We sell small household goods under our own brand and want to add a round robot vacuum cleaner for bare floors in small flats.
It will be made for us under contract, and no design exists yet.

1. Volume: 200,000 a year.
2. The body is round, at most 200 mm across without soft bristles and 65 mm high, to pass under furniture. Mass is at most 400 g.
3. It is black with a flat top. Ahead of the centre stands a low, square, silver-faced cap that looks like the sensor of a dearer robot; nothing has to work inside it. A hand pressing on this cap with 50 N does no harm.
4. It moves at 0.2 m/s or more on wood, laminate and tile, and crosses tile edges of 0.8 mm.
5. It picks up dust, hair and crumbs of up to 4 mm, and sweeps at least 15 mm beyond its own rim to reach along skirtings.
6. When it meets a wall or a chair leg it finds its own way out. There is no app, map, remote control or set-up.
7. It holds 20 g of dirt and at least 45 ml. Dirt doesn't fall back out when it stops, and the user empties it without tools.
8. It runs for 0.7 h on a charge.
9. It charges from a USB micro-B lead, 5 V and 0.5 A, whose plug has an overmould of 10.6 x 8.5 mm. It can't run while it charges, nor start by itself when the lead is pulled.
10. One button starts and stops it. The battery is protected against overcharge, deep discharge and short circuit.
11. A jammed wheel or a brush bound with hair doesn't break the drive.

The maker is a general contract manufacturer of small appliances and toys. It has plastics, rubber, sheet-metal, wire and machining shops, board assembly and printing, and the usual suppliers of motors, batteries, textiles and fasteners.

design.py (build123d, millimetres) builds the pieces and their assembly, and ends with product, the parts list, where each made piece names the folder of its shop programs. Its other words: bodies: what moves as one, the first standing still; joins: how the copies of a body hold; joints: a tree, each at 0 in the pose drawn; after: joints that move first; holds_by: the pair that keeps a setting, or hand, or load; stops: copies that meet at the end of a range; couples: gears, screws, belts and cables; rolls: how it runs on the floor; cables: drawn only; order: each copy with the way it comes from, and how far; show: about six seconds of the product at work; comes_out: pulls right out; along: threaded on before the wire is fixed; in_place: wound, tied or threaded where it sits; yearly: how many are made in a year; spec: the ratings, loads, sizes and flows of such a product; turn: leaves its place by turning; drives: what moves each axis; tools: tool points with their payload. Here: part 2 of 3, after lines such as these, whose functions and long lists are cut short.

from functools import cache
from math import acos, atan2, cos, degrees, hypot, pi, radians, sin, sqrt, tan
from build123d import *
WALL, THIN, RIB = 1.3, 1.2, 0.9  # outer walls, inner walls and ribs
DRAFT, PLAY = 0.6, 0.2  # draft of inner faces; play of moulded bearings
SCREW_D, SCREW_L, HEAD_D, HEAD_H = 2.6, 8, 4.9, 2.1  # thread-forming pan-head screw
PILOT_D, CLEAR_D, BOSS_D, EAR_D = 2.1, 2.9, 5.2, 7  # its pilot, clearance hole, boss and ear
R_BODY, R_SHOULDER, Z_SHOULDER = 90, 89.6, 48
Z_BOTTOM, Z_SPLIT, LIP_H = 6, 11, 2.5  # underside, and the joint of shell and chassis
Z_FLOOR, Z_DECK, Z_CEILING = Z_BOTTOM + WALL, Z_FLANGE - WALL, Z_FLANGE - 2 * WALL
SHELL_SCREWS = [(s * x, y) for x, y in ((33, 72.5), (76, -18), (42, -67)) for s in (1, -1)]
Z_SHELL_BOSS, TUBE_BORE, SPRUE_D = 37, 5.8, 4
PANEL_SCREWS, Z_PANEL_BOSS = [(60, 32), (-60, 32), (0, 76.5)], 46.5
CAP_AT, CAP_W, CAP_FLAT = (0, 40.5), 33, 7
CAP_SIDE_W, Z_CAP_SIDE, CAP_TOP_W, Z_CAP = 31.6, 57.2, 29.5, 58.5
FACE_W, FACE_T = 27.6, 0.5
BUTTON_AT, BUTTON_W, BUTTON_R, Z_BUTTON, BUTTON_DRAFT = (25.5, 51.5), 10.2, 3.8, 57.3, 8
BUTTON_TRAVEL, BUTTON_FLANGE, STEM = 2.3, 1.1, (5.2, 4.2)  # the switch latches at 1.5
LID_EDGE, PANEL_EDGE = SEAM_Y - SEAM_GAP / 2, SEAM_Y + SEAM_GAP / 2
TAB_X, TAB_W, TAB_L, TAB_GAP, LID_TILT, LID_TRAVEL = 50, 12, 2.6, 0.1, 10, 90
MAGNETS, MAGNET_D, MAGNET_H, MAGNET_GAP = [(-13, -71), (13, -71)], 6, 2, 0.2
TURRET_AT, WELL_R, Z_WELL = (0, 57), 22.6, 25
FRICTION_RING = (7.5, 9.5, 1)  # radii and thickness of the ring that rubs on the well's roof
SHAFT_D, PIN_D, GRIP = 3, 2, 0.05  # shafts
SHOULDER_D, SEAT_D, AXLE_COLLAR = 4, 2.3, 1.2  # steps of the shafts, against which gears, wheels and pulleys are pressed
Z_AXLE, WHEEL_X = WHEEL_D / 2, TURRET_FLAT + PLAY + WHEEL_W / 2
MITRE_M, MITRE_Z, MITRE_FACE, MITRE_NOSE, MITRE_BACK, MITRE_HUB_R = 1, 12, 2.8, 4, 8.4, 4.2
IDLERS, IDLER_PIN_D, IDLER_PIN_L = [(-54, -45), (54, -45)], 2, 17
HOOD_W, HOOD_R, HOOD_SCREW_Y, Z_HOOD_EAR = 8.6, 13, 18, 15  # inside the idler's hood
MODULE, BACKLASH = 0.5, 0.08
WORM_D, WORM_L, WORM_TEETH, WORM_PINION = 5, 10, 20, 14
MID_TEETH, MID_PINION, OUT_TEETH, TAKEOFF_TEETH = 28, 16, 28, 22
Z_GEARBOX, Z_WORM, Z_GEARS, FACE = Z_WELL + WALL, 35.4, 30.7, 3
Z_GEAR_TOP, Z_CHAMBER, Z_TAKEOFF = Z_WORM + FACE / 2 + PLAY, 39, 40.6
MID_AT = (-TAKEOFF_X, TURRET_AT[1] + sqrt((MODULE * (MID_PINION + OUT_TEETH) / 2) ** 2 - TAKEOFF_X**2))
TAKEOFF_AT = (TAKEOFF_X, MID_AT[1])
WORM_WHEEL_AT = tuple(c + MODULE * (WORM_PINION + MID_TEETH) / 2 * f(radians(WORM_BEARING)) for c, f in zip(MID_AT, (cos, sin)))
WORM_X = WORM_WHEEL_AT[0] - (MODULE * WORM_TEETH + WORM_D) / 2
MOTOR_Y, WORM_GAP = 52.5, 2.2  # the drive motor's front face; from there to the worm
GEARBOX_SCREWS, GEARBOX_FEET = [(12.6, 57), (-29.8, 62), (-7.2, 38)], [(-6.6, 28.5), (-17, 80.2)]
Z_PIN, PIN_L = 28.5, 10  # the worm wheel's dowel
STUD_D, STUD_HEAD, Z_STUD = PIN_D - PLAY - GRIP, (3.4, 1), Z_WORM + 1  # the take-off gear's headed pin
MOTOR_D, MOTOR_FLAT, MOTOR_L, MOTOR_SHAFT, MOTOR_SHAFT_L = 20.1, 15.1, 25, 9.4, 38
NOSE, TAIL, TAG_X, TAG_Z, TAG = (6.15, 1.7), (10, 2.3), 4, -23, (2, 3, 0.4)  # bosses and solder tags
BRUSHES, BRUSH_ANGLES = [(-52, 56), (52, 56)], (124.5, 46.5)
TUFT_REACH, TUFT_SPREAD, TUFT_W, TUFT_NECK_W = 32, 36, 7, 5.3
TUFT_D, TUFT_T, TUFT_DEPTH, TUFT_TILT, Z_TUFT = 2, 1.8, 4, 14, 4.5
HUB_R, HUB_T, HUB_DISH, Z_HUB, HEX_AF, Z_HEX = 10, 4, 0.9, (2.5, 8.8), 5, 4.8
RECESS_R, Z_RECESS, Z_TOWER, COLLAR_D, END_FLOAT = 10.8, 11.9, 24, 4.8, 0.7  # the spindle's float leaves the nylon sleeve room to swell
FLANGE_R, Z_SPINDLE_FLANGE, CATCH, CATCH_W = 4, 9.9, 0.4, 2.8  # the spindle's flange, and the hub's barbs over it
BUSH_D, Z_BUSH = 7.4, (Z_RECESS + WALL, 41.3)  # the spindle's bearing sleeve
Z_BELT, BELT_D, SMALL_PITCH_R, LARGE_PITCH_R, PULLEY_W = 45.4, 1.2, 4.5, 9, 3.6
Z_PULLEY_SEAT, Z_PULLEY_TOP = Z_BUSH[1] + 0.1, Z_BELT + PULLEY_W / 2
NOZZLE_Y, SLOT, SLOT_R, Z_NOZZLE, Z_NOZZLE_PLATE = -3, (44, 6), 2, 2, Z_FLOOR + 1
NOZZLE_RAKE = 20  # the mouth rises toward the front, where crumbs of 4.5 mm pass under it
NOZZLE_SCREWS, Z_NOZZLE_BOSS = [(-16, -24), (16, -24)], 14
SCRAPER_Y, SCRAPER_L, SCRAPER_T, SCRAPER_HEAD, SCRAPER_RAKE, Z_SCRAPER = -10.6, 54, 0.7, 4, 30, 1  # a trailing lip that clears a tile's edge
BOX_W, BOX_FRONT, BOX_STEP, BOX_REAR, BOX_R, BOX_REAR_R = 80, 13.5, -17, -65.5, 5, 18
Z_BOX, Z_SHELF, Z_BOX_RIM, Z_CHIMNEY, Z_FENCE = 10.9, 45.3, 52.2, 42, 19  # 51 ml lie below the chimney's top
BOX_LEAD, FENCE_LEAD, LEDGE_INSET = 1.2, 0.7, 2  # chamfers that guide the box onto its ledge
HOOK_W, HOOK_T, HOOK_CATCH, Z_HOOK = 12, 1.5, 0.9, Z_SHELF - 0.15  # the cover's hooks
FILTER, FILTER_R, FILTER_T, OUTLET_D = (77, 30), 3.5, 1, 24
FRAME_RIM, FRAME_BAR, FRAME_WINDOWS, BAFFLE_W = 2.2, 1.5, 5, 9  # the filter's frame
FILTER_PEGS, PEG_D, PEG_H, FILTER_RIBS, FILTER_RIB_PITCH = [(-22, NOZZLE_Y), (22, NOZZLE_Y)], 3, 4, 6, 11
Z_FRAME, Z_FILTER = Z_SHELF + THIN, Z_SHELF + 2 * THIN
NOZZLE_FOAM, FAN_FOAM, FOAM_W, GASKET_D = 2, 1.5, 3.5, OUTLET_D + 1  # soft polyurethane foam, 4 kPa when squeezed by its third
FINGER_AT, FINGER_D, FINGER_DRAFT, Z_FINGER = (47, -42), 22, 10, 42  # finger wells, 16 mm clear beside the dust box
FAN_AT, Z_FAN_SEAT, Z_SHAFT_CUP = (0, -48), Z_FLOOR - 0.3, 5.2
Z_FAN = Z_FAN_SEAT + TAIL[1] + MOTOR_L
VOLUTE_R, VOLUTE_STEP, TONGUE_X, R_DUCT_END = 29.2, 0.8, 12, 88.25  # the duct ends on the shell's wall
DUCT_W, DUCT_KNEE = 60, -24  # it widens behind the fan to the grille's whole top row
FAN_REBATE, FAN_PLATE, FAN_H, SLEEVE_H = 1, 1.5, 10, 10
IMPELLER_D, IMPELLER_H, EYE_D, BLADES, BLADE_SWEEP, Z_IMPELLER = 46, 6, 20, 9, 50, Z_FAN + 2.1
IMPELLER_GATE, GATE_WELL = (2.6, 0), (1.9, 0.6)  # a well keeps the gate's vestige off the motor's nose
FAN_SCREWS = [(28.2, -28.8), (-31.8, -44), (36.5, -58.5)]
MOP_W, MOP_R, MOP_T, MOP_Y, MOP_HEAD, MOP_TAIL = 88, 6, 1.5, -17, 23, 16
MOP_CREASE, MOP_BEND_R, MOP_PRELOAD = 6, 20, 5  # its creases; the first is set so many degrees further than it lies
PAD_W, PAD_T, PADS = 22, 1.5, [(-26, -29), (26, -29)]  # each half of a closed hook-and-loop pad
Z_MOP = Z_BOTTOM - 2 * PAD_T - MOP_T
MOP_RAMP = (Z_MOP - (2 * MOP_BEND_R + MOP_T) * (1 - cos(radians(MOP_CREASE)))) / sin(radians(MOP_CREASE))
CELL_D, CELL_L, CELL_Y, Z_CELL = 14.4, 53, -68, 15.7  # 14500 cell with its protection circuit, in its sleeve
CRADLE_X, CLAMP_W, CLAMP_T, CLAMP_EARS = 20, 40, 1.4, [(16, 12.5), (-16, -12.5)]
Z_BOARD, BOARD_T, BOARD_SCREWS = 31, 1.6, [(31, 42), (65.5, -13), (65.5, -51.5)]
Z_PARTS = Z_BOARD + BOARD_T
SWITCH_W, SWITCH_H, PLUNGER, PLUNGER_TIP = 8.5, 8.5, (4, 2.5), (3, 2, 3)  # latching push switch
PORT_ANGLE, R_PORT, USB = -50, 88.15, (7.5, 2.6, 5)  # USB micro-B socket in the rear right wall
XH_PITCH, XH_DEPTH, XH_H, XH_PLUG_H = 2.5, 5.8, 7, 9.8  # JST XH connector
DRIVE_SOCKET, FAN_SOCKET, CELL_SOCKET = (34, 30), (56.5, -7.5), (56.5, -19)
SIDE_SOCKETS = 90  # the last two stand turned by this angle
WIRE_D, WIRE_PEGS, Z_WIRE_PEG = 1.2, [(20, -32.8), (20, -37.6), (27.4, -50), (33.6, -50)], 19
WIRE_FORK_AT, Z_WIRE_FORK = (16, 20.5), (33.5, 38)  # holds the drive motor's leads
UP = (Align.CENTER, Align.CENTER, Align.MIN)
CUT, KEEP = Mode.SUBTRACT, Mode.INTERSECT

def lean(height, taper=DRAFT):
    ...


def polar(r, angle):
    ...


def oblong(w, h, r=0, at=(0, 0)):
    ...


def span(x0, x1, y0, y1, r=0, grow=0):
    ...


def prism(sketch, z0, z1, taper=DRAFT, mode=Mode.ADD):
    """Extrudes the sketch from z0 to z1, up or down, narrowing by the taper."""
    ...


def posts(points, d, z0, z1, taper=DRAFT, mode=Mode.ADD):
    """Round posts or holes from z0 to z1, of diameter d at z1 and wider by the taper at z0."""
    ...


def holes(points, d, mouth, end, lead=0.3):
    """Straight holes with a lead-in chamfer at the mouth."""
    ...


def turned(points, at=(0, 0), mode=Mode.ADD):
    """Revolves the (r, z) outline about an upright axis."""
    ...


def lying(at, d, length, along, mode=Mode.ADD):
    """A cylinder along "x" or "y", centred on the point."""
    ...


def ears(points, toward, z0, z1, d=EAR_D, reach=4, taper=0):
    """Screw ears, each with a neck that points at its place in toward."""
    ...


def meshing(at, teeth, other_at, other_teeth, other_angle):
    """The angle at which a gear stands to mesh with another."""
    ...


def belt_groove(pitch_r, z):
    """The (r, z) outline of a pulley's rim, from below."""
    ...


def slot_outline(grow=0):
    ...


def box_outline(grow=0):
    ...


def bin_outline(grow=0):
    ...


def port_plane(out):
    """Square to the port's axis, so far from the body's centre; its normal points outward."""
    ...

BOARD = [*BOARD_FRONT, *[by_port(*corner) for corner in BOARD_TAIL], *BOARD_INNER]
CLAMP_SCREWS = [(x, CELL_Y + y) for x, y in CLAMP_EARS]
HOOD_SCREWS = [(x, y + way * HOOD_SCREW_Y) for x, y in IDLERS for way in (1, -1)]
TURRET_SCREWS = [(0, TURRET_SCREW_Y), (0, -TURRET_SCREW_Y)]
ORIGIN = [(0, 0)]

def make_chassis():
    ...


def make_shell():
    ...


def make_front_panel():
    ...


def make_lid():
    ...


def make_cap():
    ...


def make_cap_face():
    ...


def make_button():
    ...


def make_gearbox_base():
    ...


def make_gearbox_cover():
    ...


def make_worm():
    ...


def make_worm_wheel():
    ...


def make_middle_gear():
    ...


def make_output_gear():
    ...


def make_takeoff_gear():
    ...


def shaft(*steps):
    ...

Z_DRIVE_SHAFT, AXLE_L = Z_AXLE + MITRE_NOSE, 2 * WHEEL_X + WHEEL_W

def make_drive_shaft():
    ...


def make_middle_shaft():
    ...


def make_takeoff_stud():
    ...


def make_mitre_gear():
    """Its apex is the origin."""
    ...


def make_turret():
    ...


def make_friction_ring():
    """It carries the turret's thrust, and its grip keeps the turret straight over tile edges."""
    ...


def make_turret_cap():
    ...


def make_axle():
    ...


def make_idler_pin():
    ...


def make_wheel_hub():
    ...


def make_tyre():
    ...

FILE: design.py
@cache
def make_idler_hood():
    with BuildPart() as hood:
        lying((0, 0, Z_AXLE), 2 * (HOOD_R + THIN), 2 * HOOD_W, "x")
        prism(oblong(HOOD_W + 2 * THIN, 4 * HOOD_R), Z_AXLE, Z_AXLE + 2 * HOOD_R, mode=KEEP)
        # Screw ears, and the lugs that close over the pin
        screws = [(0, HOOD_SCREW_Y), (0, -HOOD_SCREW_Y)]
        ears(screws, ORIGIN * 2, Z_HOOD_EAR, Z_HOOD_EAR + WALL, EAR_D - 1, 6)
        prism(oblong(EAR_D - 1, 2 * (HOOD_R + THIN + PLAY)), Z_AXLE, Z_HOOD_EAR, 0)
        prism(oblong(IDLER_PIN_L + 2 * WALL, IDLER_PIN_D + 2 * THIN, 1), Z_AXLE, Z_AXLE + IDLER_PIN_D / 2 + THIN)
        with BuildPart(mode=CUT):
            lying((0, 0, Z_AXLE), 2 * HOOD_R, 2 * HOOD_W, "x")
            prism(oblong(HOOD_W, 4 * HOOD_R), Z_AXLE, Z_AXLE + 2 * HOOD_R, mode=KEEP)
        lying((0, 0, Z_AXLE), IDLER_PIN_D, IDLER_PIN_L + 0.4, "x", CUT)
        holes(screws, CLEAR_D, Z_HOOD_EAR + WALL, Z_HOOD_EAR, 0)
    return hood.part


# ---- Side brushes
def spindle_profile():
    """Flange, thrust shoulder, collar, shank and the pulley's seat, above the hexagon."""
    seat, shank, collar, shoulder, thrust = SEAT_D / 2, SHAFT_D / 2, COLLAR_D / 2, FLANGE_R - CATCH - 0.3, Z_RECESS - END_FLOAT + Z_PULLEY_SEAT - Z_BUSH[1]
    return [(0, Z_HUB[1]), (FLANGE_R, Z_HUB[1]), (FLANGE_R, Z_SPINDLE_FLANGE), (shoulder, Z_SPINDLE_FLANGE), (shoulder, thrust), (collar, thrust), (collar, Z_BUSH[0] + 3),
            (shank, Z_BUSH[0] + 5), (shank, Z_PULLEY_SEAT), (seat, Z_PULLEY_SEAT), (seat, Z_PULLEY_TOP - 0.3), (seat - 0.3, Z_PULLEY_TOP), (0, Z_PULLEY_TOP)]


@cache
def make_brush_spindle():
    with BuildPart() as spindle:
        turned(spindle_profile())
        with BuildSketch(Plane.XY.offset(Z_HEX)):
            RegularPolygon(HEX_AF / 2, 6, major_radius=False)
        extrude(amount=Z_HUB[1] - Z_HEX)
    return spindle.part


@cache
def make_brush_bush():
    """A sleeve with a bearing land at each end, shut in between its tower's floor and the pulley."""
    (low, top), foot, head, r = Z_BUSH, (COLLAR_D + PLAY) / 2, (SHAFT_D + PLAY) / 2, BUSH_D / 2
    with BuildPart() as bush:
        turned([(foot + 0.2, low), (r - lean(Z_TOWER - low), low), (r, Z_TOWER), (r - lean(top - Z_TOWER), top - 0.4), (r - 0.6, top), (head, top),
                (head, top - 2.8), (foot - lean(top - low), top - 4), (foot, low + 2.8), (foot, low + 0.2)])
    return bush.part


@cache
def make_brush_pulley():
    low, top, web, inner, boss = Z_BELT - PULLEY_W / 2, Z_PULLEY_TOP, Z_BELT - PULLEY_W / 2 + THIN, LARGE_PITCH_R - BELT_D / 2 - 1, SEAT_D / 2 + 1.5
    with BuildPart() as pulley:
        turned([(0, Z_PULLEY_SEAT), (boss, Z_PULLEY_SEAT), (boss, low), *belt_groove(LARGE_PITCH_R, Z_BELT), (inner, top), (inner - 0.1, web), (boss + 0.1, web), (boss, top), (0, top)])
        with BuildSketch(Plane.XY.offset(web)):
            with PolarLocations((inner + boss) / 2, 4):
                Rectangle(inner - boss + 0.6, RIB)
        extrude(amount=top - web - 0.4)
        holes(ORIGIN, SEAT_D - GRIP, Z_PULLEY_SEAT, top, 0.15)
    return pulley.part


TUFT_ANGLES = [fan + step * TUFT_SPREAD for fan in (0, 180) for step in (-1, 0, 1)]


def tuft_place(angle):
    """Where a tuft leaves the hub; its +z points along the bristles."""
    return Rot(0, 0, angle) * Pos(HUB_R, 0, Z_TUFT) * Rot(0, 90 + TUFT_TILT, 0)


def catch_windows(top, mode=CUT):
    """The mould's steel comes up through these to form the barbs."""
    for side in (1, -1):
        prism(span(-CATCH_W / 2, CATCH_W / 2, *sorted((side * (HEX_AF / 2 - 0.3), side * (FLANGE_R + PLAY)))), Z_HUB[0], top, mode=mode)


def brush_hub_blank():
    low, top = Z_HUB
    boss, groove, dish, floor = HEX_AF / 2 + THIN, HEX_AF / 2 + THIN + 1.1, low + HUB_DISH, low + HUB_DISH + WALL
    with BuildPart() as hub:
        # The ring that takes the tufts slopes as they do
        turned([(0, dish), (groove + 0.4, dish), (HUB_R - 1.3, low), (HUB_R - 0.5, low), (HUB_R, low + 0.5), (HUB_R + lean(HUB_T), low + HUB_T),
                (groove + 0.1, low + HUB_T + lean(HUB_R - groove, TUFT_TILT)), (groove, floor), (boss + 0.1, floor), (boss, top), (0, top)])
        with BuildSketch(Plane.XY.offset(top)):
            RegularPolygon((HEX_AF + PLAY) / 2, 6, major_radius=False)
        extrude(amount=Z_HEX - PLAY - top, mode=CUT)
        posts(ORIGIN, HEX_AF, top, top - 0.4, 45, CUT)
        # Two fingers click over the spindle's flange; their ramps let go at a pull of a few newtons
        tip, barb = Z_RECESS - END_FLOAT - 0.1, FLANGE_R - CATCH
        inside = lambda z: FLANGE_R + PLAY - lean(z - low)
        for side in (1, -1):
            prism(oblong(CATCH_W + 2.4, 3.2, 0, (0, side * (FLANGE_R + 1.8))), top, floor, mode=CUT)
        catch_windows(top)
        finger = [(inside(floor), floor), (inside(floor) + WALL, floor), (inside(tip) + 1, tip), (inside(tip), tip), (barb, Z_SPINDLE_FLANGE + 0.55),
                  (barb, Z_SPINDLE_FLANGE + 0.25), (inside(Z_SPINDLE_FLANGE), Z_SPINDLE_FLANGE)]
        with BuildPart():
            with BuildSketch(Plane.YZ):
                Polygon(*finger, align=None)
                mirror(about=Plane.YZ)
            extrude(amount=CATCH_W, both=True)
            prism(oblong(CATCH_W, 2 * HUB_R), low, tip, mode=KEEP)
    return hub.part


DRILL_POINT = TUFT_D / 2 / tan(radians(59))


@cache
def make_brush_hub():
    with BuildPart() as hub:
        add(brush_hub_blank())
        with Locations(*[tuft_place(angle) * Pos(0, 0, -TUFT_DEPTH) for angle in TUFT_ANGLES]):
            Cylinder(TUFT_D / 2, TUFT_DEPTH + 1, align=UP, mode=CUT)
            Cone(0, TUFT_D / 2, DRILL_POINT, align=(Align.CENTER, Align.CENTER, Align.MAX), mode=CUT)
    return hub.part


@cache
def make_tuft():
    def section(z, wide, thick, square, rib, bent=0):
        corners = [polar(1 - rib * (4 if k % 14 == 0 else k % 2), 360 * k / 28) for k in range(28)]
        full = [(thick / 2 * x, wide / 2 * y) for x, y in corners]
        return Face(Wire.make_polygon([(x + square * x * abs(y) / wide - bent, y, z) for x, y in full]))

    tip = Vector(TUFT_REACH - HUB_R, 0.6 * TUFT_T - Z_TUFT).rotate(Axis.Z, TUFT_TILT)
    with BuildPart() as tuft:
        loft([section(0.3, TUFT_D, TUFT_D, 0, 0.04), section(4, TUFT_NECK_W, TUFT_T, 1.6, 0.1), section(tip.X, TUFT_W, TUFT_T, 1.6, 0.12, tip.Y)], ruled=True)
        with Locations((0, 0, -TUFT_DEPTH)):
            Cylinder(TUFT_D / 2 + GRIP, TUFT_DEPTH + 0.3, align=UP)
    return tuft.part


BELT_SPAN = hypot(BRUSHES[1][0] - TAKEOFF_AT[0], BRUSHES[1][1] - TAKEOFF_AT[1])


@cache
def make_belt():
    slope = degrees(acos((SMALL_PITCH_R - LARGE_PITCH_R) / BELT_SPAN))
    with BuildPart() as belt:
        with BuildLine() as path:
            small = CenterArc((0, 0), SMALL_PITCH_R, slope, 360 - 2 * slope)
            large = CenterArc((BELT_SPAN, 0), LARGE_PITCH_R, -slope, 2 * slope)
            Line(small @ 1, large @ 0)
            Line(large @ 1, small @ 0)
        with BuildSketch(Plane(small @ 0, z_dir=small % 0)):
            Circle(BELT_D / 2)
        sweep(path=path.wire())
    return belt.part


# ---- Air path
MOUTH = Plane((0, NOZZLE_Y - SLOT[1] / 2 - THIN, Z_NOZZLE), z_dir=(0, *polar(1, 90 + NOZZLE_RAKE)))


@cache
def make_nozzle():
    top, cap = Z_NOZZLE_PLATE + THIN, BOSS_D + 0.3
    with BuildPart() as nozzle:
        prism(span(-SCRAPER_L / 2 - 2, SCRAPER_L / 2 + 2, SCRAPER_Y - 4, NOZZLE_Y + SLOT[1] / 2 + FOAM_W + 0.5, 3), Z_NOZZLE_PLATE, top, 0)
        prism(span(NOZZLE_SCREWS[0][0], NOZZLE_SCREWS[1][0], NOZZLE_SCREWS[0][1], SCRAPER_Y - 4, 0.5, 5), Z_NOZZLE_PLATE, top, 0)
        prism(slot_outline(2 * THIN), Z_NOZZLE_PLATE, Z_FLOOR, 0)
        prism(slot_outline(THIN), Z_FLOOR, Z_NOZZLE - 1)
        prism(slot_outline(0), top, Z_NOZZLE - 1, mode=CUT)
        split(bisect_by=MOUTH)
        # Hollow caps that go over the chassis's bosses
        posts(NOZZLE_SCREWS, cap + 2 * THIN, top, Z_NOZZLE_BOSS + 2)
        posts(NOZZLE_SCREWS, cap, Z_NOZZLE_PLATE, Z_NOZZLE_BOSS, mode=CUT)
        holes(NOZZLE_SCREWS, CLEAR_D, Z_NOZZLE_BOSS + 2, Z_NOZZLE_BOSS, 0)
    return nozzle.part


def scraper_section():
    """(y, z) corners of the strip: a head that the nozzle clamps, and a thin lip that trails."""
    lip, head, top = SCRAPER_T / 2 / cos(radians(SCRAPER_RAKE)), SCRAPER_HEAD / 2, Z_NOZZLE_PLATE + 0.15
    root, tip = lean(WALL / 2, SCRAPER_RAKE), -lean(Z_FLOOR - WALL / 2 - Z_SCRAPER, SCRAPER_RAKE)
    return [(tip - lip, Z_SCRAPER), (tip + lip, Z_SCRAPER), (root + lip, Z_FLOOR), (head, Z_FLOOR), (head, top), (-head, top), (-head, Z_FLOOR), (root - lip, Z_FLOOR)]


@cache
def make_scraper():
    with BuildPart() as scraper:
        with BuildSketch(Plane.YZ):
            Polygon(*scraper_section(), align=None)
        extrude(amount=SCRAPER_L / 2, both=True)
    return scraper.part


HOOK_X = BOX_W / 2 + 2 * PLAY  # the hooks' inner faces


def hook_windows(mode=CUT):
    """The mould's steel comes down through these, outside the lip, to form the barbs."""
    for side in (1, -1):
        prism(span(*sorted((side * (BOX_W / 2 - HOOK_CATCH - 0.1), side * HOOK_X)), FINGER_AT[1] - HOOK_W / 2 - 0.1, FINGER_AT[1] + HOOK_W / 2 + 0.1), Z_BOX_RIM + THIN, Z_HOOK, mode=mode)


def filter_outline(grow=0):
    return oblong(FILTER[0] + 2 * grow, FILTER[1] + 2 * grow, FILTER_R + grow, (0, NOZZLE_Y))


@cache
def make_dust_box():
    with BuildPart() as box:
        prism(box_outline(), Z_BOX_RIM, Z_SHELF)
        prism(bin_outline(), Z_BOX_RIM, Z_BOX)
        chamfer(box.faces().sort_by(Axis.Z)[0].edges(), BOX_LEAD)
        prism(box_outline(-THIN), Z_BOX_RIM, Z_FRAME, mode=CUT)
        with BuildPart(mode=CUT) as room:
            prism(bin_outline(-THIN), Z_BOX_RIM, Z_BOX + THIN)
            chamfer(room.faces().sort_by(Axis.Z)[0].edges(), BOX_LEAD / 2)
        # The chimney keeps the dirt from falling back
        prism(slot_outline(THIN), Z_BOX + THIN, Z_CHIMNEY)
        prism(slot_outline(0), Z_BOX, Z_CHIMNEY, mode=CUT)
        # Filtered air runs back over the shelf to the outlet
        holes([FAN_AT], OUTLET_D, Z_SHELF, Z_FRAME, 0)
    return box.part


@cache
def make_dust_box_cover():
    with BuildPart() as cover:
        prism(box_outline(), Z_BOX_RIM, Z_BOX_RIM + THIN, 0)
        # Two hooks hang in the finger wells and catch under the box's shelf
        barb, outer = BOX_W / 2 - HOOK_CATCH, HOOK_X + HOOK_T
        prism(oblong(2 * outer + 2, HOOK_W + 6, 2, (0, FINGER_AT[1])), Z_BOX_RIM, Z_BOX_RIM + THIN, 0)
        with BuildPart():
            with BuildSketch(Plane.XZ):
                Polygon((barb, Z_HOOK), (barb, Z_HOOK - 0.4), (HOOK_X, Z_HOOK - 2.4), (outer + 1, Z_HOOK - 2.4), (outer + 1, Z_BOX_RIM), (BOX_W / 2, Z_BOX_RIM), (BOX_W / 2, Z_HOOK), align=None)
                mirror(about=Plane.YZ)
            extrude(amount=R_BODY)
            prism(oblong(2 * outer, HOOK_W, 0, (0, FINGER_AT[1])), Z_BOX_RIM, Z_HOOK - 2.4, mode=KEEP)
        hook_windows()
        # Lip, a close slip fit in the box
        with BuildPart():
            prism(box_outline(-THIN - 0.1), Z_BOX_RIM, Z_BOX_RIM - 2, 0)
            prism(box_outline(-THIN - 0.1), Z_BOX_RIM - 2, Z_BOX_RIM - 2.5, 30)
            prism(box_outline(-THIN - 1.1), Z_BOX_RIM - 2.5, Z_BOX_RIM, 0, CUT)
        # A wall that is open to the rear, and ribs, press the filter on its frame; the clean air runs between them
        pressed, rear = Z_FILTER + 0.8 * FILTER_T, NOZZLE_Y - FILTER[1] / 2
        with BuildPart():
            prism(filter_outline(), Z_BOX_RIM, pressed)
            prism(filter_outline(-1.1), pressed, Z_BOX_RIM, mode=CUT)
            prism(oblong(BOX_W + 2, 2 * FILTER_R, 0, (0, rear)), pressed, Z_BOX_RIM, mode=CUT)
        for k in range(FILTER_RIBS):
            prism(oblong(RIB, FILTER[1] - 0.6, 0, ((k - (FILTER_RIBS - 1) / 2) * FILTER_RIB_PITCH, NOZZLE_Y)), Z_BOX_RIM, pressed)
        # Sockets for the frame's pegs, which stops on their ends
        posts(FILTER_PEGS, PEG_D + 2 * THIN, Z_BOX_RIM, Z_FILTER)
        holes(FILTER_PEGS, PEG_D - 2 * GRIP, Z_FILTER, Z_BOX_RIM)
    return cover.part


@cache
def make_filter_frame():
    """It holds the filter under the cover, dirty side down; the strip along its middle turns the chimney's jet aside."""
    wide, deep = (FILTER[0] - 2 * FRAME_RIM + FRAME_BAR) / FRAME_WINDOWS - FRAME_BAR, (FILTER[1] - BAFFLE_W) / 2 - FRAME_RIM
    with BuildPart() as frame:
        prism(filter_outline(), Z_FRAME, Z_FILTER, 0)
        with BuildSketch(Plane.XY.offset(Z_FRAME)):
            with Locations((0, NOZZLE_Y)), GridLocations(wide + FRAME_BAR, deep + BAFFLE_W, FRAME_WINDOWS, 2):
                RectangleRounded(wide, deep, 1.5)
        extrude(amount=THIN, mode=CUT)
        for peg in FILTER_PEGS:
            turned([(0, Z_FILTER), (PEG_D / 2, Z_FILTER), (PEG_D / 2, Z_FILTER + PEG_H - 0.4), (PEG_D / 2 - 0.4, Z_FILTER + PEG_H), (0, Z_FILTER + PEG_H)], peg)
    return frame.part


@cache
def make_filter():
    with BuildPart() as pad:
        extrude(filter_outline(), amount=FILTER_T)
        holes(FILTER_PEGS, PEG_D + 2 * THIN, 0, FILTER_T, 0)
    return pad.part


@cache
def make_nozzle_gasket():
    with BuildPart() as gasket:
        extrude(slot_outline(FOAM_W), amount=NOZZLE_FOAM)
        extrude(slot_outline(PLAY), amount=NOZZLE_FOAM, mode=CUT)
    return gasket.part


@cache
def make_fan_gasket():
    with BuildPart() as gasket:
        Cylinder(GASKET_D / 2 + FOAM_W, FAN_FOAM, align=UP)
        Cylinder(GASKET_D / 2, FAN_FOAM, align=UP, mode=CUT)
    return gasket.part


def spiral_outline(grow=0):
    """A four-centre spiral about the fan's axis that widens clockwise."""
    step, r = VOLUTE_STEP, VOLUTE_R + grow
    with BuildSketch() as sketch:
        with BuildLine():
            first = CenterArc((step, -step), r, 0, 90)
            CenterArc((step, step), r - 2 * step, 90, 90)
            CenterArc((-step, step), r - 4 * step, 180, 90)
            last = CenterArc((-step, -step), r - 6 * step, 270, 90)
            Line(last @ 1, first @ 0)
        make_face()
    return sketch.sketch


def duct_outline(grow=0):
    """From the spiral's mouth, and from a slanted wall on its other side, back through the shell's wall."""
    left, right, far, knee = -DUCT_W / 2 - grow, VOLUTE_R + VOLUTE_STEP + grow, -R_BODY - FAN_AT[1], DUCT_KNEE + lean(grow, 22.5)
    with BuildSketch() as sketch:
        Polygon((left, far), (right, far), (right, -VOLUTE_STEP), (left - knee - VOLUTE_STEP, -VOLUTE_STEP), (left, knee), align=None)
    return sketch.sketch


def volute_outline(grow=0, end=R_DUCT_END):
    with BuildSketch() as sketch:
        add([spiral_outline(grow), duct_outline(grow)])
        if end:
            with Locations((-FAN_AT[0], -FAN_AT[1])):
                Circle(end, mode=KEEP)
    return sketch.sketch


FAN_EARS = [(x - FAN_AT[0], y - FAN_AT[1]) for x, y in FAN_SCREWS]


def motor_outline(grow=0):
    with BuildSketch() as sketch:
        Circle(MOTOR_D / 2 + grow)
        Rectangle(2 * MOTOR_D, MOTOR_FLAT + 2 * grow, mode=KEEP)
    return sketch.sketch


@cache
def make_fan_base():
    with BuildPart() as base:
        prism(volute_outline(THIN), 0, FAN_REBATE, 0)
        prism(volute_outline(-0.1), 0, FAN_PLATE, 0)
        ears(FAN_EARS, ORIGIN * 3, 0, FAN_REBATE, reach=8)
        # The sleeve holds the motor by its flats
        prism(motor_outline(WALL), 0, -SLEEVE_H)
        prism(motor_outline(0.05 + lean(SLEEVE_H)), -SLEEVE_H, 0, mode=CUT)
        holes(ORIGIN, NOSE[0] + 0.1, 0, FAN_PLATE)
        holes(FAN_EARS, CLEAR_D, FAN_REBATE, 0, 0)
    return base.part


@cache
def make_fan_cover():
    with BuildPart() as cover:
        prism(volute_outline(THIN), FAN_REBATE, FAN_H)
        ears(FAN_EARS, ORIGIN * 3, FAN_REBATE, FAN_REBATE + WALL, reach=8)
        prism(volute_outline(0, None), FAN_REBATE, FAN_H - THIN, mode=CUT)
        holes(FAN_EARS, CLEAR_D, FAN_REBATE + WALL, FAN_REBATE, 0)
        # The spiral's wall runs on inside the duct to the tongue
        with BuildSketch(mode=Mode.PRIVATE) as tongue:
            add(spiral_outline(THIN - 0.05))
            add(spiral_outline(0.05), mode=CUT)
            add(duct_outline(THIN / 2), mode=KEEP)
            add(span(-DUCT_W, TONGUE_X, -DUCT_W, 0), mode=KEEP)
        prism(tongue.sketch, FAN_H - THIN, FAN_PLATE)
        # Inlet with a guard of curved spokes
        with BuildSketch(Plane.XY.offset(FAN_H)):
            Circle(OUTLET_D / 2)
            Circle(4, mode=CUT)
            with PolarLocations(0, 7):
                SlotArc(Edge.make_three_point_arc(polar(3.6, 0), polar(8, 32), polar(OUTLET_D / 2 + 0.6, 46)), THIN, mode=CUT)
            Circle(2.8)
        extrude(amount=-THIN, mode=CUT)
    return cover.part


IMPELLER_BORE = Z_FAN + MOTOR_SHAFT - Z_IMPELLER  # its depth: it stops on the end of the motor's shaft


@cache
def make_impeller():
    with BuildPart() as impeller:
        Cylinder(IMPELLER_D / 2, 1, align=UP)
        turned([(0, 1), (4.4, 1), (2.4, 2.5), (2.2, IMPELLER_BORE + 1), (0, IMPELLER_BORE + 1)])
        # Blades curve backward from a clockwise turn
        for k in range(BLADES):
            way = [polar(r, 360 * k / BLADES + turn * BLADE_SWEEP) for r, turn in ((EYE_D / 2, 0), ((EYE_D + IMPELLER_D) / 4, 0.6), (IMPELLER_D / 2 - 0.8, 1))]
            with BuildSketch(mode=Mode.PRIVATE) as blade:
                SlotArc(Edge.make_three_point_arc(*way), THIN)
            prism(blade.sketch, 1, IMPELLER_H, 1.5)
        holes(ORIGIN, PIN_D - GRIP, 0, IMPELLER_BORE)
        posts([IMPELLER_GATE], GATE_WELL[0], 0, GATE_WELL[1], mode=CUT)
    return impeller.part


@cache
def make_mop():
    """Its head hangs on the pads, clear of the floor, and two creases lay its tail on it. The origin is under the front edge."""
    with BuildPart() as mop:
        with BuildSketch(Plane.YZ):
            with BuildLine():
                head = Line((0, MOP_T / 2), (-MOP_HEAD, MOP_T / 2))
                down = JernArc(head @ 1, head % 1, MOP_BEND_R + MOP_T / 2, MOP_CREASE)
                ramp = Line(down @ 1, down @ 1 + (down % 1) * MOP_RAMP)
                level = JernArc(ramp @ 1, ramp % 1, MOP_BEND_R + MOP_T / 2, -MOP_CREASE)
                Line(level @ 1, level @ 1 + (level % 1) * MOP_TAIL)
            trace(line_width=MOP_T)
        extrude(amount=MOP_W / 2, both=True)
        ends = mop.edges().filter_by(Axis.Z).group_by(Axis.Y)
        fillet(ends[0] + ends[-1], MOP_R)
    return mop.part


@cache
def make_pad():
    """Either half of a hook-and-loop pad."""
    with BuildPart() as pad:
        Box(PAD_W, PAD_W, PAD_T, align=UP)
    return pad.part


# ---- Electrics
def clamp_arch(d, mode=Mode.ADD):
    with BuildPart(mode=Mode.PRIVATE) as arch:
        lying((0, 0, 0), d, 2 * CLAMP_W, "x")
        prism(oblong(CLAMP_W, 2 * CELL_D), 0, CELL_D, 1, KEEP)
    add(arch.part, mode=mode)


@cache
def make_cell_clamp():
    """A saddle over the cell, with a screw on each side; the line between them passes through the cell's centre, the origin."""
    with BuildPart() as clamp:
        clamp_arch(CELL_D + 2 * CLAMP_T)
        ears(CLAMP_EARS, [(x, 0) for x, _ in CLAMP_EARS], 0, CLAMP_T, reach=6)
        lying((0, 0, 0), CELL_D, 2 * CLAMP_W, "x", CUT)
        holes(CLAMP_EARS, CLEAR_D, CLAMP_T, 0, 0)
    return clamp.part


SWITCH_PINS = [(x, y) for y in (2.7, -2.7) for x in (-2.5, 0, 2.5)]


@cache
def make_board():
    with BuildPart() as board:
        with BuildSketch() as outline:
            Polygon(*BOARD[::-1], align=None)
        extrude(amount=BOARD_T)
        holes(BOARD_SCREWS, CLEAR_D, BOARD_T, 0, 0)
    return board.part


# ---- Bought parts
@cache
def make_motor():
    with BuildPart() as motor:
        prism(motor_outline(), 0, -MOTOR_L, 0)
        posts(ORIGIN, NOSE[0], 0, NOSE[1], 0)
        posts(ORIGIN, TAIL[0], -MOTOR_L, -MOTOR_L - TAIL[1], 0)
        with Locations(*[(side * TAG_X, MOTOR_FLAT / 2 + TAG[1] / 2, TAG_Z) for side in (1, -1)]):
            Box(*TAG)
        holes(ORIGIN, PIN_D + 0.06, NOSE[1], -MOTOR_L - TAIL[1], 0)
    return motor.part


@cache
def make_motor_shaft():
    with BuildPart() as shaft:
        posts(ORIGIN, PIN_D, MOTOR_SHAFT - MOTOR_SHAFT_L, MOTOR_SHAFT, 0)
        chamfer(shaft.edges().sort_by(Axis.Z)[-1], 0.2)
    return shaft.part


@cache
def make_capacitor():
    """A ceramic disc whose legs reach the motor's tags."""
    with BuildPart() as disc:
        Cylinder(2.2, 1.6)
        fillet(disc.edges().filter_by(GeomType.CIRCLE), 0.6)
        lying((0, 0, 0), 0.5, 2 * TAG_X - TAG[0], "x")
    return disc.part


@cache
def make_cell():
    with BuildPart() as cell:
        lying((0, 0, 0), CELL_D, CELL_L, "x")
        fillet(cell.edges().filter_by(GeomType.CIRCLE), 0.8)
    return cell.part


@cache
def make_switch():
    with BuildPart() as switch:
        Box(SWITCH_W, SWITCH_W, SWITCH_H, align=UP)
        prism(oblong(PLUNGER[0] + 0.1, PLUNGER[0] + 0.1), SWITCH_H, SWITCH_H - 3 - BUTTON_TRAVEL, 0, CUT)
    return switch.part


@cache
def make_plunger():
    with BuildPart() as plunger:
        prism(oblong(PLUNGER[0], PLUNGER[0]), -3, PLUNGER[1], 0)
        prism(oblong(*PLUNGER_TIP[:2]), PLUNGER[1], PLUNGER[1] + PLUNGER_TIP[2], 0)
    return plunger.part


@cache
def make_usb_socket():
    """Its mouth is the origin and faces +z; its long side lies on the board."""

    def mouth(inset):
        w, h = USB[0] / 2 - inset, USB[1] / 2 - inset
        with BuildSketch() as sketch:
            Polygon((w, -h), (w, h - 0.9), (w - 0.9, h), (-w + 0.9, h), (-w, h - 0.9), (-w, -h), align=None)
        return sketch.sketch

    with BuildPart() as socket:
        extrude(mouth(0), amount=-USB[2])
        extrude(mouth(0.3), amount=-3.5, mode=CUT)
        prism(oblong(5, 0.6, 0, (0, -0.4)), -3.5, -0.8, 0)
    return socket.part


def xh_plug_outline(pins, grow=0):
    """The plug's section, with the two ribs that key it."""
    width = XH_PITCH * (pins - 1) + 3.2
    with BuildSketch() as sketch:
        Rectangle(width + 2 * grow, 4.1 + 2 * grow)
        with Locations((-width / 2 + 1, -2.4), (width / 2 - 1, -2.4)):
            Rectangle(0.8 + 2 * grow, 1)
    return sketch.sketch


@cache
def make_socket(pins):
    with BuildPart() as socket:
        Box(XH_PITCH * (pins - 1) + 4.9, XH_DEPTH, XH_H, align=UP)
        prism(xh_plug_outline(pins), XH_H, 2, 0, CUT)
    return socket.part


@cache
def make_plug(pins):
    with BuildPart() as plug:
        prism(xh_plug_outline(pins, 0.015), 2, XH_PLUG_H, 0)
    return plug.part


@cache
def make_screw():
    r, head = SCREW_D / 2, HEAD_D / 2
    with BuildPart() as screw:
        turned([(0, -SCREW_L), (0.25, -SCREW_L), (r, 2.1 - SCREW_L), (r, 0), (head, 0), (head, 1.25), (head - 0.8, HEAD_H), (0, HEAD_H)])
        with Locations((0, 0, HEAD_H)):
            Box(2.6, 0.6, 2.2, mode=CUT)
            Box(0.6, 2.6, 2.2, mode=CUT)
    return screw.part


@cache
def make_dowel():
    return shaft((PIN_D, PIN_L))


@cache
def make_magnet():
    with BuildPart() as magnet:
        Cylinder(MAGNET_D / 2, MAGNET_H, align=UP)
    return magnet.part


# ---- Places
def at(point, z=0, angle=0):
    return Pos(*point, z) * Rot(0, 0, angle)


ALONG_X, FLIP = Rot(0, 90, 0), Rot(180, 0, 0)
WORM_WHEEL_ANGLE = 180 + 180 / WORM_TEETH
MID_ANGLE = meshing(MID_AT, MID_TEETH, WORM_WHEEL_AT, WORM_PINION, WORM_WHEEL_ANGLE)
OUT_ANGLE = meshing(TURRET_AT, OUT_TEETH, MID_AT, MID_PINION, MID_ANGLE)
DRIVE_MOTOR = Pos(WORM_X, MOTOR_Y, Z_WORM) * Rot(-90, 0, 0) * Rot(0, 0, 180)
FAN_MOTOR = at(FAN_AT, Z_FAN)
WORM_PHASE = 180 - 360 * ((WORM_WHEEL_AT[1] - MOTOR_Y - WORM_GAP) / (pi * MODULE) - 0.5)
CAPACITOR = Pos(0, MOTOR_FLAT / 2 + TAG[1] - 0.5, TAG_Z)
AXLE = at(TURRET_AT, Z_AXLE) * ALONG_X
WHEELS = [AXLE * Pos(0, 0, side * WHEEL_X) for side in (-1, 1)] + [at(point, Z_AXLE) * ALONG_X for point in IDLERS]
BRUSH_PLACES = [at(point, 0, angle) for point, angle in zip(BRUSHES, BRUSH_ANGLES)]
BELT_PLACES = [at(a, Z_BELT, degrees(atan2(b[1] - a[1], b[0] - a[0]))) for a, b in zip((MID_AT, TAKEOFF_AT), BRUSHES)]
MOTOR_SOCKETS, CELL_PLUG = [at(DRIVE_SOCKET, Z_PARTS), at(FAN_SOCKET, Z_PARTS, SIDE_SOCKETS)], at(CELL_SOCKET, Z_PARTS, SIDE_SOCKETS)
SCREW_SETS = {
    "gearbox": [at(point, Z_WORM + WALL) for point in GEARBOX_SCREWS],
    "gearbox feet": [at(point, Z_GEARBOX + WALL) for point in GEARBOX_FEET],
    "turret": [at(TURRET_AT) * at(point, Z_AXLE - WALL) * FLIP for point in TURRET_SCREWS],
    "hoods": [at(point, Z_HOOD_EAR + WALL) for point in HOOD_SCREWS],
    "nozzle": [at(point, Z_NOZZLE_BOSS + 2) for point in NOZZLE_SCREWS],
    "clamp": [at(point, Z_CELL + CLAMP_T) for point in CLAMP_SCREWS],
    "fan": [at(point, Z_FAN + FAN_REBATE + WALL) for point in FAN_SCREWS],
    "board": [at(point, Z_PARTS) for point in BOARD_SCREWS],
    "panel": [at(point, Z_PANEL_BOSS - THIN) * FLIP for point in PANEL_SCREWS],
    "shell": [at(point, Z_SHELL_BOSS - WALL) * FLIP for point in SHELL_SCREWS],
}

if __name__ == "__main__":
    home = Location()
    assembly = Compound(children=[
        home * make_chassis(),  # Chassis
        home * make_shell(),  # Shell
        home * make_front_panel(),  # Front panel
        home * make_lid(),  # Lid
        at(CAP_AT) * make_cap(),  # Cap
        at(CAP_AT, Z_CAP - FACE_T) * make_cap_face(),  # Cap face
        at(BUTTON_AT) * make_button(),  # Button
        *[at(point, z) * make_magnet() for z in (Z_DECK - MAGNET_H, Z_DECK + MAGNET_GAP) for point in MAGNETS],  # Magnet
        home * make_gearbox_base(),  # Gearbox base
        home * make_gearbox_cover(),  # Gearbox cover
        DRIVE_MOTOR * make_motor(),  # Drive motor
        DRIVE_MOTOR * make_motor_shaft(),  # Drive motor shaft
        DRIVE_MOTOR * at((0, 0), WORM_GAP, WORM_PHASE) * make_worm(),  # Worm

        at(WORM_WHEEL_AT, Z_PIN) * make_dowel(),  # Gear pin
        at(WORM_WHEEL_AT, Z_GEARS, WORM_WHEEL_ANGLE) * make_worm_wheel(),  # Worm wheel
        at(MID_AT, Z_GEARS, MID_ANGLE) * make_middle_gear(),  # Middle gear
        at(MID_AT, Z_PIN) * make_middle_shaft(),  # Middle shaft
        at(TURRET_AT, Z_GEARS, OUT_ANGLE) * make_output_gear(),  # Output gear
        at(TURRET_AT, Z_DRIVE_SHAFT) * make_drive_shaft(),  # Drive shaft
        at(MID_AT, Z_TAKEOFF) * make_takeoff_gear(),  # Takeoff gear-1
        at(TAKEOFF_AT, Z_TAKEOFF, meshing(TAKEOFF_AT, TAKEOFF_TEETH, MID_AT, TAKEOFF_TEETH, 0)) * make_takeoff_gear(),  # Takeoff gear-2
        at(TAKEOFF_AT, Z_STUD) * make_takeoff_stud(),  # Takeoff stud
        at(TURRET_AT, Z_WELL - FRICTION_RING[2]) * make_friction_ring(),  # Friction ring
        at(TURRET_AT) * make_turret(),  # Turret
        at(TURRET_AT) * make_turret_cap(),  # Turret cap
        at(TURRET_AT, Z_AXLE) * make_mitre_gear(),  # Mitre gear-1
        AXLE * Rot(0, 0, 180 / MITRE_Z) * make_mitre_gear(),  # Mitre gear-2
        AXLE * Pos(0, 0, -AXLE_L / 2) * make_axle(),  # Axle
        *[place * make_wheel_hub() for place in WHEELS],  # Wheel hub
        *[place * make_tyre() for place in WHEELS],  # Tyre
        *[place * Pos(0, 0, -IDLER_PIN_L / 2) * make_idler_pin() for place in WHEELS[2:]],  # Idler pin
        *[at(point) * make_idler_hood() for point in IDLERS],  # Idler hood
        *[place * make_brush_bush() for place in BRUSH_PLACES],  # Brush bush
        *[place * make_brush_spindle() for place in BRUSH_PLACES],  # Brush spindle
        *[place * make_brush_pulley() for place in BRUSH_PLACES],  # Brush pulley
        *[place * make_brush_hub() for place in BRUSH_PLACES],  # Brush hub
        *[place * tuft_place(angle) * make_tuft() for place in BRUSH_PLACES for angle in TUFT_ANGLES],  # Tuft
        *[place * make_belt() for place in BELT_PLACES],  # Belt
        home * make_nozzle(),  # Nozzle
        Pos(0, SCRAPER_Y) * make_scraper(),  # Scraper
        Pos(0, 0, Z_NOZZLE_PLATE + THIN) * make_nozzle_gasket(),  # Nozzle gasket
        home * make_dust_box(),  # Dust box
        home * make_dust_box_cover(),  # Dust box cover
        Pos(0, 0, Z_FILTER) * make_filter(),  # Filter
        home * make_filter_frame(),  # Filter frame
        FAN_MOTOR * make_fan_base(),  # Fan base
        FAN_MOTOR * make_fan_cover(),  # Fan cover
        at(FAN_AT, Z_FAN + FAN_H) * make_fan_gasket(),  # Fan gasket
        at(FAN_AT, Z_IMPELLER) * make_impeller(),  # Impeller
        FAN_MOTOR * make_motor(),  # Fan motor
        FAN_MOTOR * make_motor_shaft(),  # Fan motor shaft
        *[place * CAPACITOR * make_capacitor() for place in (DRIVE_MOTOR, FAN_MOTOR)],  # Capacitor
        Pos(0, CELL_Y, Z_CELL) * make_cell(),  # Cell
        Pos(0, CELL_Y, Z_CELL) * make_cell_clamp(),  # Cell clamp
        Pos(0, 0, Z_BOARD) * make_board(),  # Board
        at(BUTTON_AT, Z_PARTS) * make_switch(),  # Switch
        at(BUTTON_AT, Z_PARTS + SWITCH_H) * make_plunger(),  # Switch plunger
        port_plane(R_PORT).location * make_usb_socket(),  # USB socket
        *[place * make_socket(2) for place in MOTOR_SOCKETS],  # Motor socket
        *[place * make_plug(2) for place in MOTOR_SOCKETS],  # Motor plug
        CELL_PLUG * make_socket(3),  # Cell socket
        CELL_PLUG * make_plug(3),  # Cell plug
        *[at(point, Z_BOTTOM - PAD_T) * make_pad() for point in PADS],  # Hook pad
        *[at(point, Z_MOP + MOP_T) * make_pad() for point in PADS],  # Loop pad
        Pos(0, MOP_Y, Z_MOP) * make_mop(),  # Mop
        *[place * make_screw() for places in SCREW_SETS.values() for place in places],  # Screw
    ])


# ---- The product
def copies(piece, first, last=None):
    return [f"{piece}-{k}" for k in range(first, (last or first) + 1)]


def screws(name):
    before = sum(len(SCREW_SETS[other]) for other in list(SCREW_SETS)[: list(SCREW_SETS).index(name)])
    return copies("Screw", before + 1, before + len(SCREW_SETS[name]))


def made(name, material, finish):
    return {name: {"folder": name.lower().replace(" ", "_"), "material": material, "finish": finish}}


def bought(name, what, finish, material, grams):
    return {name: {"bought": what, "finish": finish, "material": material, "grams": grams}}


def put(names, way=(0, 0, 1), travel=60):
    return {"put": [names] if isinstance(names, str) else names, "from": list(way), "travel": travel}


def group(name, first, *steps):
    return {"group": name, "steps": [{"put": [first] if isinstance(first, str) else first}, *steps]}


def hinge(name, on, point, z, axis=(0, 0, 1), **more):
    return {"name": name, "type": "hinge", "on": on, "moves": name, "at": [*point, z], "axis": list(axis), **more}


BELOW = (0, 0, -1)
SATIN, GLOSS, BLACK, WHITE, STEEL = "#3a3a3c plastic", "#1c1c1e plastic", "black plastic", "white plastic", "cold-heading steel C10C"
MOTOR = "brushed DC motor, type 130, knurled shaft, 3.7 V, 11500 rpm at 1.4 mN m and 0.8 A, stall 6.4 mN m at 3.1 A, anticlockwise from the shaft end with plus on the marked tag"
SWITCH = "latching push switch 8.5 x 8.5, two poles, 30 V 0.1 A, with its own spring and latch"
PAD = "hook-and-loop pad 22 x 22, 3 thick when closed, the hook half self-adhesive"
MOTOR_RPM, MOTOR_TORQUE, MOTOR_STALL = 11500, 0.0014, 0.0064
AXLE_RATIO = WORM_TEETH * MID_TEETH / WORM_PINION * OUT_TEETH / MID_PINION
LID_WAY, LID_OFF = [0, *polar(1, 180 - LID_TILT)], {"lid.turn": LID_TILT, "lid.slide": LID_TRAVEL}
DRIVE = ["Drive motor-1", "Drive motor shaft-1"]


def lead(colour, way, shift):
    """One wire of a harness: its (point, direction) pairs, each moved aside by its shift."""
    return {"d": WIRE_D, "finish": f"{colour} plastic", "through": [["frame", [p + s for p, s in zip(point, aside)], list(direction)] for (point, direction), aside in zip(way, shift)]}


def into(socket, angle=90):
    """The last three points of a harness, which arches over the board's edge, heading at that angle, into a plug."""
    (x, y), (dx, dy), top = socket, polar(1, angle), Z_PARTS + XH_PLUG_H
    return [((x - 9 * dx, y - 9 * dy, top - 2), (0, 0, 1)), ((x - 4.5 * dx, y - 4.5 * dy, top + 4.5), (dx, dy, 0)), ((x, y, top), (0, 0, -1))]


Z_TAGS, Y_TAGS = Z_WORM + MOTOR_FLAT / 2 + TAG[1], FAN_AT[1] + MOTOR_FLAT / 2 + TAG[1]
DRIVE_WAY = [((WORM_X, MOTOR_Y + TAG_Z, Z_TAGS - 0.6), (0, -1, 0)), ((-8, 22.5, 44), (1, 0, -0.2)), ((*WIRE_FORK_AT, Z_WIRE_FORK[0] + 1.5), (1, 0, -0.2)), *into(DRIVE_SOCKET)]
FAN_WAY = [((FAN_AT[0], Y_TAGS - 0.4, Z_FAN + TAG_Z), (0.4, 0.6, 0.7)), ((20, -35.2, 16), (1, 0, 0)), ((34, -34.5, 16), (1, 0.3, 0)), ((46, -18, 19), (0.2, 1, 0.5)), *into(FAN_SOCKET, 0)]
CELL_WAY = [((CELL_L / 2, CELL_Y, Z_CELL + 3), (1, 0, 0)), ((30.5, CELL_Y + 5.5, Z_CELL + 3), (0, 1, 0)), ((30.5, -50, 16), (0, 1, 0)), ((43, -33, 25), (0.6, 1, 0.4)), *into(CELL_SOCKET, 0)]

product = {
    "name": "Round sweeping robot",
    "yearly": 200000,
    "pieces": {
        **made("Chassis", "ABS", GLOSS), **made("Shell", "ABS", GLOSS), **made("Cap", "ABS", BLACK),
        **made("Front panel", "ABS", SATIN), **made("Lid", "ABS", SATIN), **made("Button", "ABS", SATIN), **made("Cap face", "PET", "#c8c8ca plastic"),
        **made("Gearbox base", "acetal (POM)", BLACK), **made("Gearbox cover", "acetal (POM)", BLACK),
        **made("Worm", "acetal (POM)", WHITE), **made("Worm wheel", "PA6", WHITE), **made("Middle gear", "acetal (POM)", WHITE), **made("Output gear", "PA6", WHITE),
        **made("Takeoff gear", "acetal (POM)", WHITE), **made("Mitre gear", "acetal (POM)", WHITE), **made("Brush pulley", "acetal (POM)", BLACK),
        **made("Middle shaft", STEEL, "nickel"), **made("Drive shaft", STEEL, "nickel"), **made("Takeoff stud", STEEL, "nickel"),
        **made("Axle", STEEL, "nickel"), **made("Idler pin", STEEL, "nickel"), **made("Brush spindle", STEEL, "nickel"),
        **made("Turret", "ABS", BLACK), **made("Turret cap", "ABS", BLACK), **made("Friction ring", "rubber NR", "dark grey rubber"), **made("Wheel hub", "acetal (POM)", BLACK), **made("Tyre", "rubber NR", "dark grey rubber"),
        **made("Idler hood", "ABS", BLACK), **made("Brush bush", "PA6", WHITE), **made("Brush hub", "PP", BLACK),
        **made("Nozzle", "ABS", "light grey plastic"), **made("Scraper", "TPE", "light grey plastic"),
        **made("Dust box", "PP", "grey plastic"), **made("Dust box cover", "PP", "grey plastic"), **made("Filter frame", "PP", "grey plastic"),
        **made("Filter", "felt", "white felt"),  # open polyester nonwoven
        **made("Nozzle gasket", "foam", "dark grey foam"), **made("Fan gasket", "foam", "dark grey foam"),
        **made("Fan base", "ABS", BLACK), **made("Fan cover", "ABS", BLACK), **made("Impeller", "acetal (POM)", BLACK),
        **made("Cell clamp", "ABS", BLACK), **made("Board", "FR4", "green"),
        **made("Mop", "felt", "white felt"),  # needled polyester nonwoven, creased hot
        **bought("Drive motor", MOTOR, "zinc steel", "steel", 18), **bought("Drive motor shaft", MOTOR, "steel", "steel", 0.95),
        **bought("Fan motor", MOTOR, "zinc steel", "steel", 18), **bought("Fan motor shaft", MOTOR, "steel", "steel", 0.95),
        **bought("Capacitor", "ceramic disc capacitor 100 nF 50 V", "orange plastic", "ceramic", 0.1),
        **bought("Cell", "protected lithium-ion cell 14500, 3.7 V 800 mAh, protection circuit under its sleeve (cuts at 3.0 V, 4.25 V and 5 A), with 22 AWG leads and 10k NTC thermistor", "blue plastic", "steel", 21),
        **bought("Switch", SWITCH, "grey plastic", "PA6", 0.6), **bought("Switch plunger", SWITCH, WHITE, "acetal (POM)", 0.1),
        **bought("USB socket", "USB micro-B socket, right-angle, with through-hole legs, 5 V 1.8 A", "nickel", "brass", 0.3),
        **bought("Motor socket", "JST XH socket B2B-XH-A, 3 A", WHITE, "PA6", 0.2), **bought("Motor plug", "JST XH plug XHP-2, 3 A", WHITE, "PA6", 0.2),
        **bought("Cell socket", "JST XH socket B3B-XH-A, 3 A", WHITE, "PA6", 0.3), **bought("Cell plug", "JST XH plug XHP-3, 3 A", WHITE, "PA6", 0.3),
        **bought("Belt", "round rubber belt 1.2 x 126", "white rubber", "rubber", 0.2),
        **bought("Tuft", "tuft of 0.15 mm nylon bristles with its staple", BLACK, "PA6", 0.1),
        **bought("Hook pad", PAD, WHITE, "PA6", 0.2), **bought("Loop pad", PAD, WHITE, "PA6", 0.2),
        "Magnet": {"bought": f"MAGNET {MAGNET_D}x{MAGNET_H}"},
        "Gear pin": {"bought": f"ISO2338 {PIN_D}x{PIN_L}"},
        "Screw": {"bought": f"TAPPING {SCREW_D}x{SCREW_L}"},
    },
    "bodies": {
        "frame": ["Chassis-1"],
        "turret": ["Turret-1", "Friction ring-1", "Turret cap-1", *screws("turret")],
        "axle": ["Axle-1", "Mitre gear-2", *copies("Wheel hub", 1, 2), *copies("Tyre", 1, 2)],
        "drive shaft": ["Drive shaft-1", "Output gear-1", "Mitre gear-1"],
        "middle shaft": ["Middle shaft-1", "Middle gear-1", "Takeoff gear-1"],
        "worm wheel": ["Worm wheel-1"],
        "drive rotor": ["Drive motor shaft-1", "Worm-1"],
        "takeoff": ["Takeoff gear-2"],
        "left brush": ["Brush spindle-1", "Brush pulley-1", "Brush hub-1", *copies("Tuft", 1, 6)],
        "right brush": ["Brush spindle-2", "Brush pulley-2", "Brush hub-2", *copies("Tuft", 7, 12)],
        "left idler": ["Wheel hub-3", "Tyre-3"],
        "right idler": ["Wheel hub-4", "Tyre-4"],
        "fan": ["Fan motor shaft-1", "Impeller-1"],
        "button": ["Button-1", "Switch plunger-1"],
        "lid": ["Lid-1", *copies("Magnet", 3, 4)],
        "dust box": ["Dust box-1", "Dust box cover-1", "Filter-1", "Filter frame-1"],
    },
    "joins": [
        ["Cap face-1", "Cap-1", "glue"], ["Friction ring-1", "Turret-1", "glue"], ["Button-1", "Switch plunger-1", "press"],
        *[[magnet, "Shell-1", "glue"] for magnet in copies("Magnet", 1, 2)], *[[magnet, "Lid-1", "glue"] for magnet in copies("Magnet", 3, 4)],
        ["Worm-1", "Drive motor shaft-1", "press"], ["Impeller-1", "Fan motor shaft-1", "press"],
        ["Middle gear-1", "Middle shaft-1", "press"], ["Takeoff gear-1", "Middle shaft-1", "press"], ["Takeoff stud-1", "Gearbox cover-1", "press"],
        ["Output gear-1", "Drive shaft-1", "press"], ["Mitre gear-1", "Drive shaft-1", "press"], ["Mitre gear-2", "Axle-1", "press"],
        *[[hub, "Axle-1", "press"] for hub in copies("Wheel hub", 1, 2)],
        *[[f"Tyre-{k}", f"Wheel hub-{k}", "press"] for k in (1, 2, 3, 4)],
        *[[bush, "Chassis-1", "press"] for bush in copies("Brush bush", 1, 2)],
        *[[f"{piece}-{k}", f"Brush spindle-{k}", how] for piece, how in (("Brush pulley", "press"), ("Brush hub", "snap")) for k in (1, 2)],
        *[[f"Tuft-{k + 1}", f"Brush hub-{k // len(TUFT_ANGLES) + 1}", "press"] for k in range(2 * len(TUFT_ANGLES))],
        ["Dust box cover-1", "Dust box-1", "snap"], ["Filter frame-1", "Dust box cover-1", "press"], ["Nozzle gasket-1", "Nozzle-1", "glue"], ["Fan gasket-1", "Fan cover-1", "glue"],
        ["Capacitor-1", "Drive motor-1", "solder"], ["Capacitor-2", "Fan motor-1", "solder"],
        *[[part, "Board-1", "solder"] for part in ("Switch-1", "USB socket-1", "Motor socket-1", "Motor socket-2", "Cell socket-1")],
        ["Motor plug-1", "Motor socket-1", "press"], ["Motor plug-2", "Motor socket-2", "press"], ["Cell plug-1", "Cell socket-1", "press"],  # friction latches
        *[[f"Hook pad-{k}", "Chassis-1", "glue"] for k in (1, 2)], *[[f"Loop pad-{k}", "Mop-1", "sew"] for k in (1, 2)],
    ],
    "joints": [
        # The tyres' scrub and the friction ring keep the turret straight up to a drag of 0.77 N, and beyond that the drive shaft's torque swings it.
        # The scraper rides clear of the floor, and the mop's tail presses with about 0.15 N, so that it drags 0.1 N.
        hinge("turret", "frame", TURRET_AT, Z_WELL),
        hinge("axle", "turret", TURRET_AT, Z_AXLE, (-1, 0, 0)),
        hinge("drive shaft", "frame", TURRET_AT, Z_GEARS),
        hinge("middle shaft", "frame", MID_AT, Z_GEARS),
        hinge("worm wheel", "frame", WORM_WHEEL_AT, Z_GEARS),
        hinge("drive rotor", "frame", (WORM_X, MOTOR_Y), Z_WORM, (0, 1, 0)),
        hinge("takeoff", "frame", TAKEOFF_AT, Z_TAKEOFF),
        hinge("left brush", "frame", BRUSHES[0], Z_RECESS),
        hinge("right brush", "frame", BRUSHES[1], Z_RECESS),
        hinge("left idler", "frame", IDLERS[0], Z_AXLE, (-1, 0, 0)),
        hinge("right idler", "frame", IDLERS[1], Z_AXLE, (-1, 0, 0)),
        hinge("fan", "frame", FAN_AT, Z_FAN, BELOW),
        # Shut, the lid is held by its tabs and 7 N of its magnets, and opens at 5 N. A hand raises it at the scoop, then draws it out from under the front panel.
        # Tilted beyond this range it meets no stop, but unhooks
        {"name": "lid", "type": "turn-slide", "on": "frame", "moves": "lid", "at": [0, LID_EDGE, Z_DECK], "axis": LID_WAY, "about": [-1, 0, 0],
         "range": {"slide": [0, LID_TRAVEL], "turn": [0, LID_TILT]}, "after": {"lid.turn": LID_TILT}, "comes_out": True, "holds_by": "hand"},
        # The switch's own spring, latch and upper stop set the button's height.
        {"name": "button", "type": "slide", "on": "frame", "moves": "button", "at": [*BUTTON_AT, Z_BUTTON], "axis": list(BELOW), "range": [0, BUTTON_TRAVEL], "holds_by": ["Switch plunger-1", "Switch-1"]},
        # The lid's pads hold the dust box on its ledge and gaskets, against about 3 N.
        {"name": "dust box", "type": "slide", "on": "frame", "moves": "dust box", "at": [0, NOZZLE_Y, Z_BOX], "axis": [0, 0, 1], "range": [0, 50], "comes_out": True, "holds_by": "hand", "after": LID_OFF},
    ],
    "stops": [
        {"joint": "lid.turn", "at": 0, "between": ["Lid-1", "Shell-1"]},
        {"joint": "button", "at": BUTTON_TRAVEL, "between": ["Switch plunger-1", "Switch-1"]},
    ],
    "couples": [
        {"follows": "worm wheel", "drive": "drive rotor", "ratio": 1 / WORM_TEETH, "between": ["Worm wheel-1", "Worm-1"]},
        {"follows": "middle shaft", "drive": "worm wheel", "ratio": -WORM_PINION / MID_TEETH, "between": ["Middle gear-1", "Worm wheel-1"]},
        {"follows": "drive shaft", "drive": "middle shaft", "ratio": -MID_PINION / OUT_TEETH, "between": ["Output gear-1", "Middle gear-1"]},
        # A differential: the axle turns by the drive shaft's angle less the turret's. Listed as with the turret straight
        {"follows": "axle", "drive": "drive shaft", "ratio": 1, "between": ["Mitre gear-2", "Mitre gear-1"]},
        {"follows": "takeoff", "drive": "middle shaft", "ratio": -1, "between": ["Takeoff gear-2", "Takeoff gear-1"]},
        {"follows": "left brush", "drive": "middle shaft", "between": ["Brush pulley-1", "Takeoff gear-1"], "belt": "Belt-1"},
        {"follows": "right brush", "drive": "takeoff", "between": ["Brush pulley-2", "Takeoff gear-2"], "belt": "Belt-2"},
    ],
    "rolls": {"along": [0, 1, 0], "wheels": [["axle", "Tyre-1", "Tyre-2"], ["left idler", "Tyre-3"], ["right idler", "Tyre-4"]], "driven_by": "axle"},
    "drives": [
        # Through 70:1 at 35 % the axle can have 34 mN m, and the tyres slip at 12. Sweeping asks 0.3 mN m of the motor, which then runs at 14000 rpm:
        # 0.25 m/s, and through 80:1 each brush turns at 175 rpm; its belt, stretched by a tenth, slips near 8 mN m. The fan asks 1 mN m for 1.5 l/s at 350 Pa.
        {"joint": "drive rotor", "by": DRIVE, "rated": MOTOR_TORQUE, "peak": MOTOR_STALL, "speed": 6 * MOTOR_RPM},
        {"joint": "fan", "by": ["Fan motor-1", "Fan motor shaft-1"], "rated": MOTOR_TORQUE, "peak": MOTOR_STALL, "speed": 6 * MOTOR_RPM},
    ],
    "tools": [{"on": "Dust box-1", "at": [0, NOZZLE_Y, Z_BOX], "payload_kg": 0.02}],
    # Rails: USB 5 V, 0.5 A, to the TP4056 charger. Cell 3.7 V, 0.9 A running and up to 4.2 A for a moment at start, by the three-wire lead (plus, minus,
    # thermistor). Its own protection circuit lies ahead of that lead: it trips at 5 A and at 3.0 V. The latching switch is the stop button: it works
    # a MOSFET for each motor. The fan starts 1 s before the drive and stops 2 s after it, also when the board ends a run because the cell has stayed below 3.1 V for 1 s.
    # The USB rail sets a latch that holds both MOSFETs off at once, so the cell charges whichever way the switch stands,
    # and the motors don't start again until the cable is out and the switch has been unlatched.
    # Each motor has a red and black pair and a resettable fuse: drive 0.3 A, fuse 0.5 A (trips at 1 A); fan 0.6 A, fuse 0.75 A (trips at 1.5 A).
    # So the cell's 3 A plug can carry no more than 2.5 A for long. There are no sensors.
    # A motor's marked tag lies at its own -x. The drive motor has red on it, and turns anticlockwise seen from its shaft; the fan motor has black on it, and turns clockwise.
    "cables": [
        *[lead(colour, DRIVE_WAY, [(k * TAG_X, 0, 0), (0, k * 0.7, 0), (0, k * 0.7, 0), *[(-k * XH_PITCH / 2, 0, 0)] * 3]) for colour, k in (("red", 1), ("black", -1))],
        *[lead(colour, FAN_WAY, [(k * TAG_X, 0, 0), *[(0, -k * 0.7, 0)] * 2, (k * 0.7, -k * 0.7, 0), *[(0, -k * XH_PITCH / 2, 0)] * 3]) for colour, k in (("red", 1), ("black", -1))],
        *[lead(colour, CELL_WAY, [(0, -k * 1.4, 0), *[(k * 1.4, 0, 0)] * 2, (k * 1.2, -k * 1.2, 0), *[(0, -k * XH_PITCH, 0)] * 3]) for colour, k in (("red", 1), ("black", 0), ("white", -1))],
    ],
    "order": [
        {"put": ["Chassis-1"]},
        group("middle gear", "Middle shaft-1", put("Middle gear-1", BELOW)),
        group("output gear", "Drive shaft-1", put("Output gear-1")),
        group("drive motor", DRIVE, put("Worm-1", (0, 1, 0)), put("Capacitor-1")),
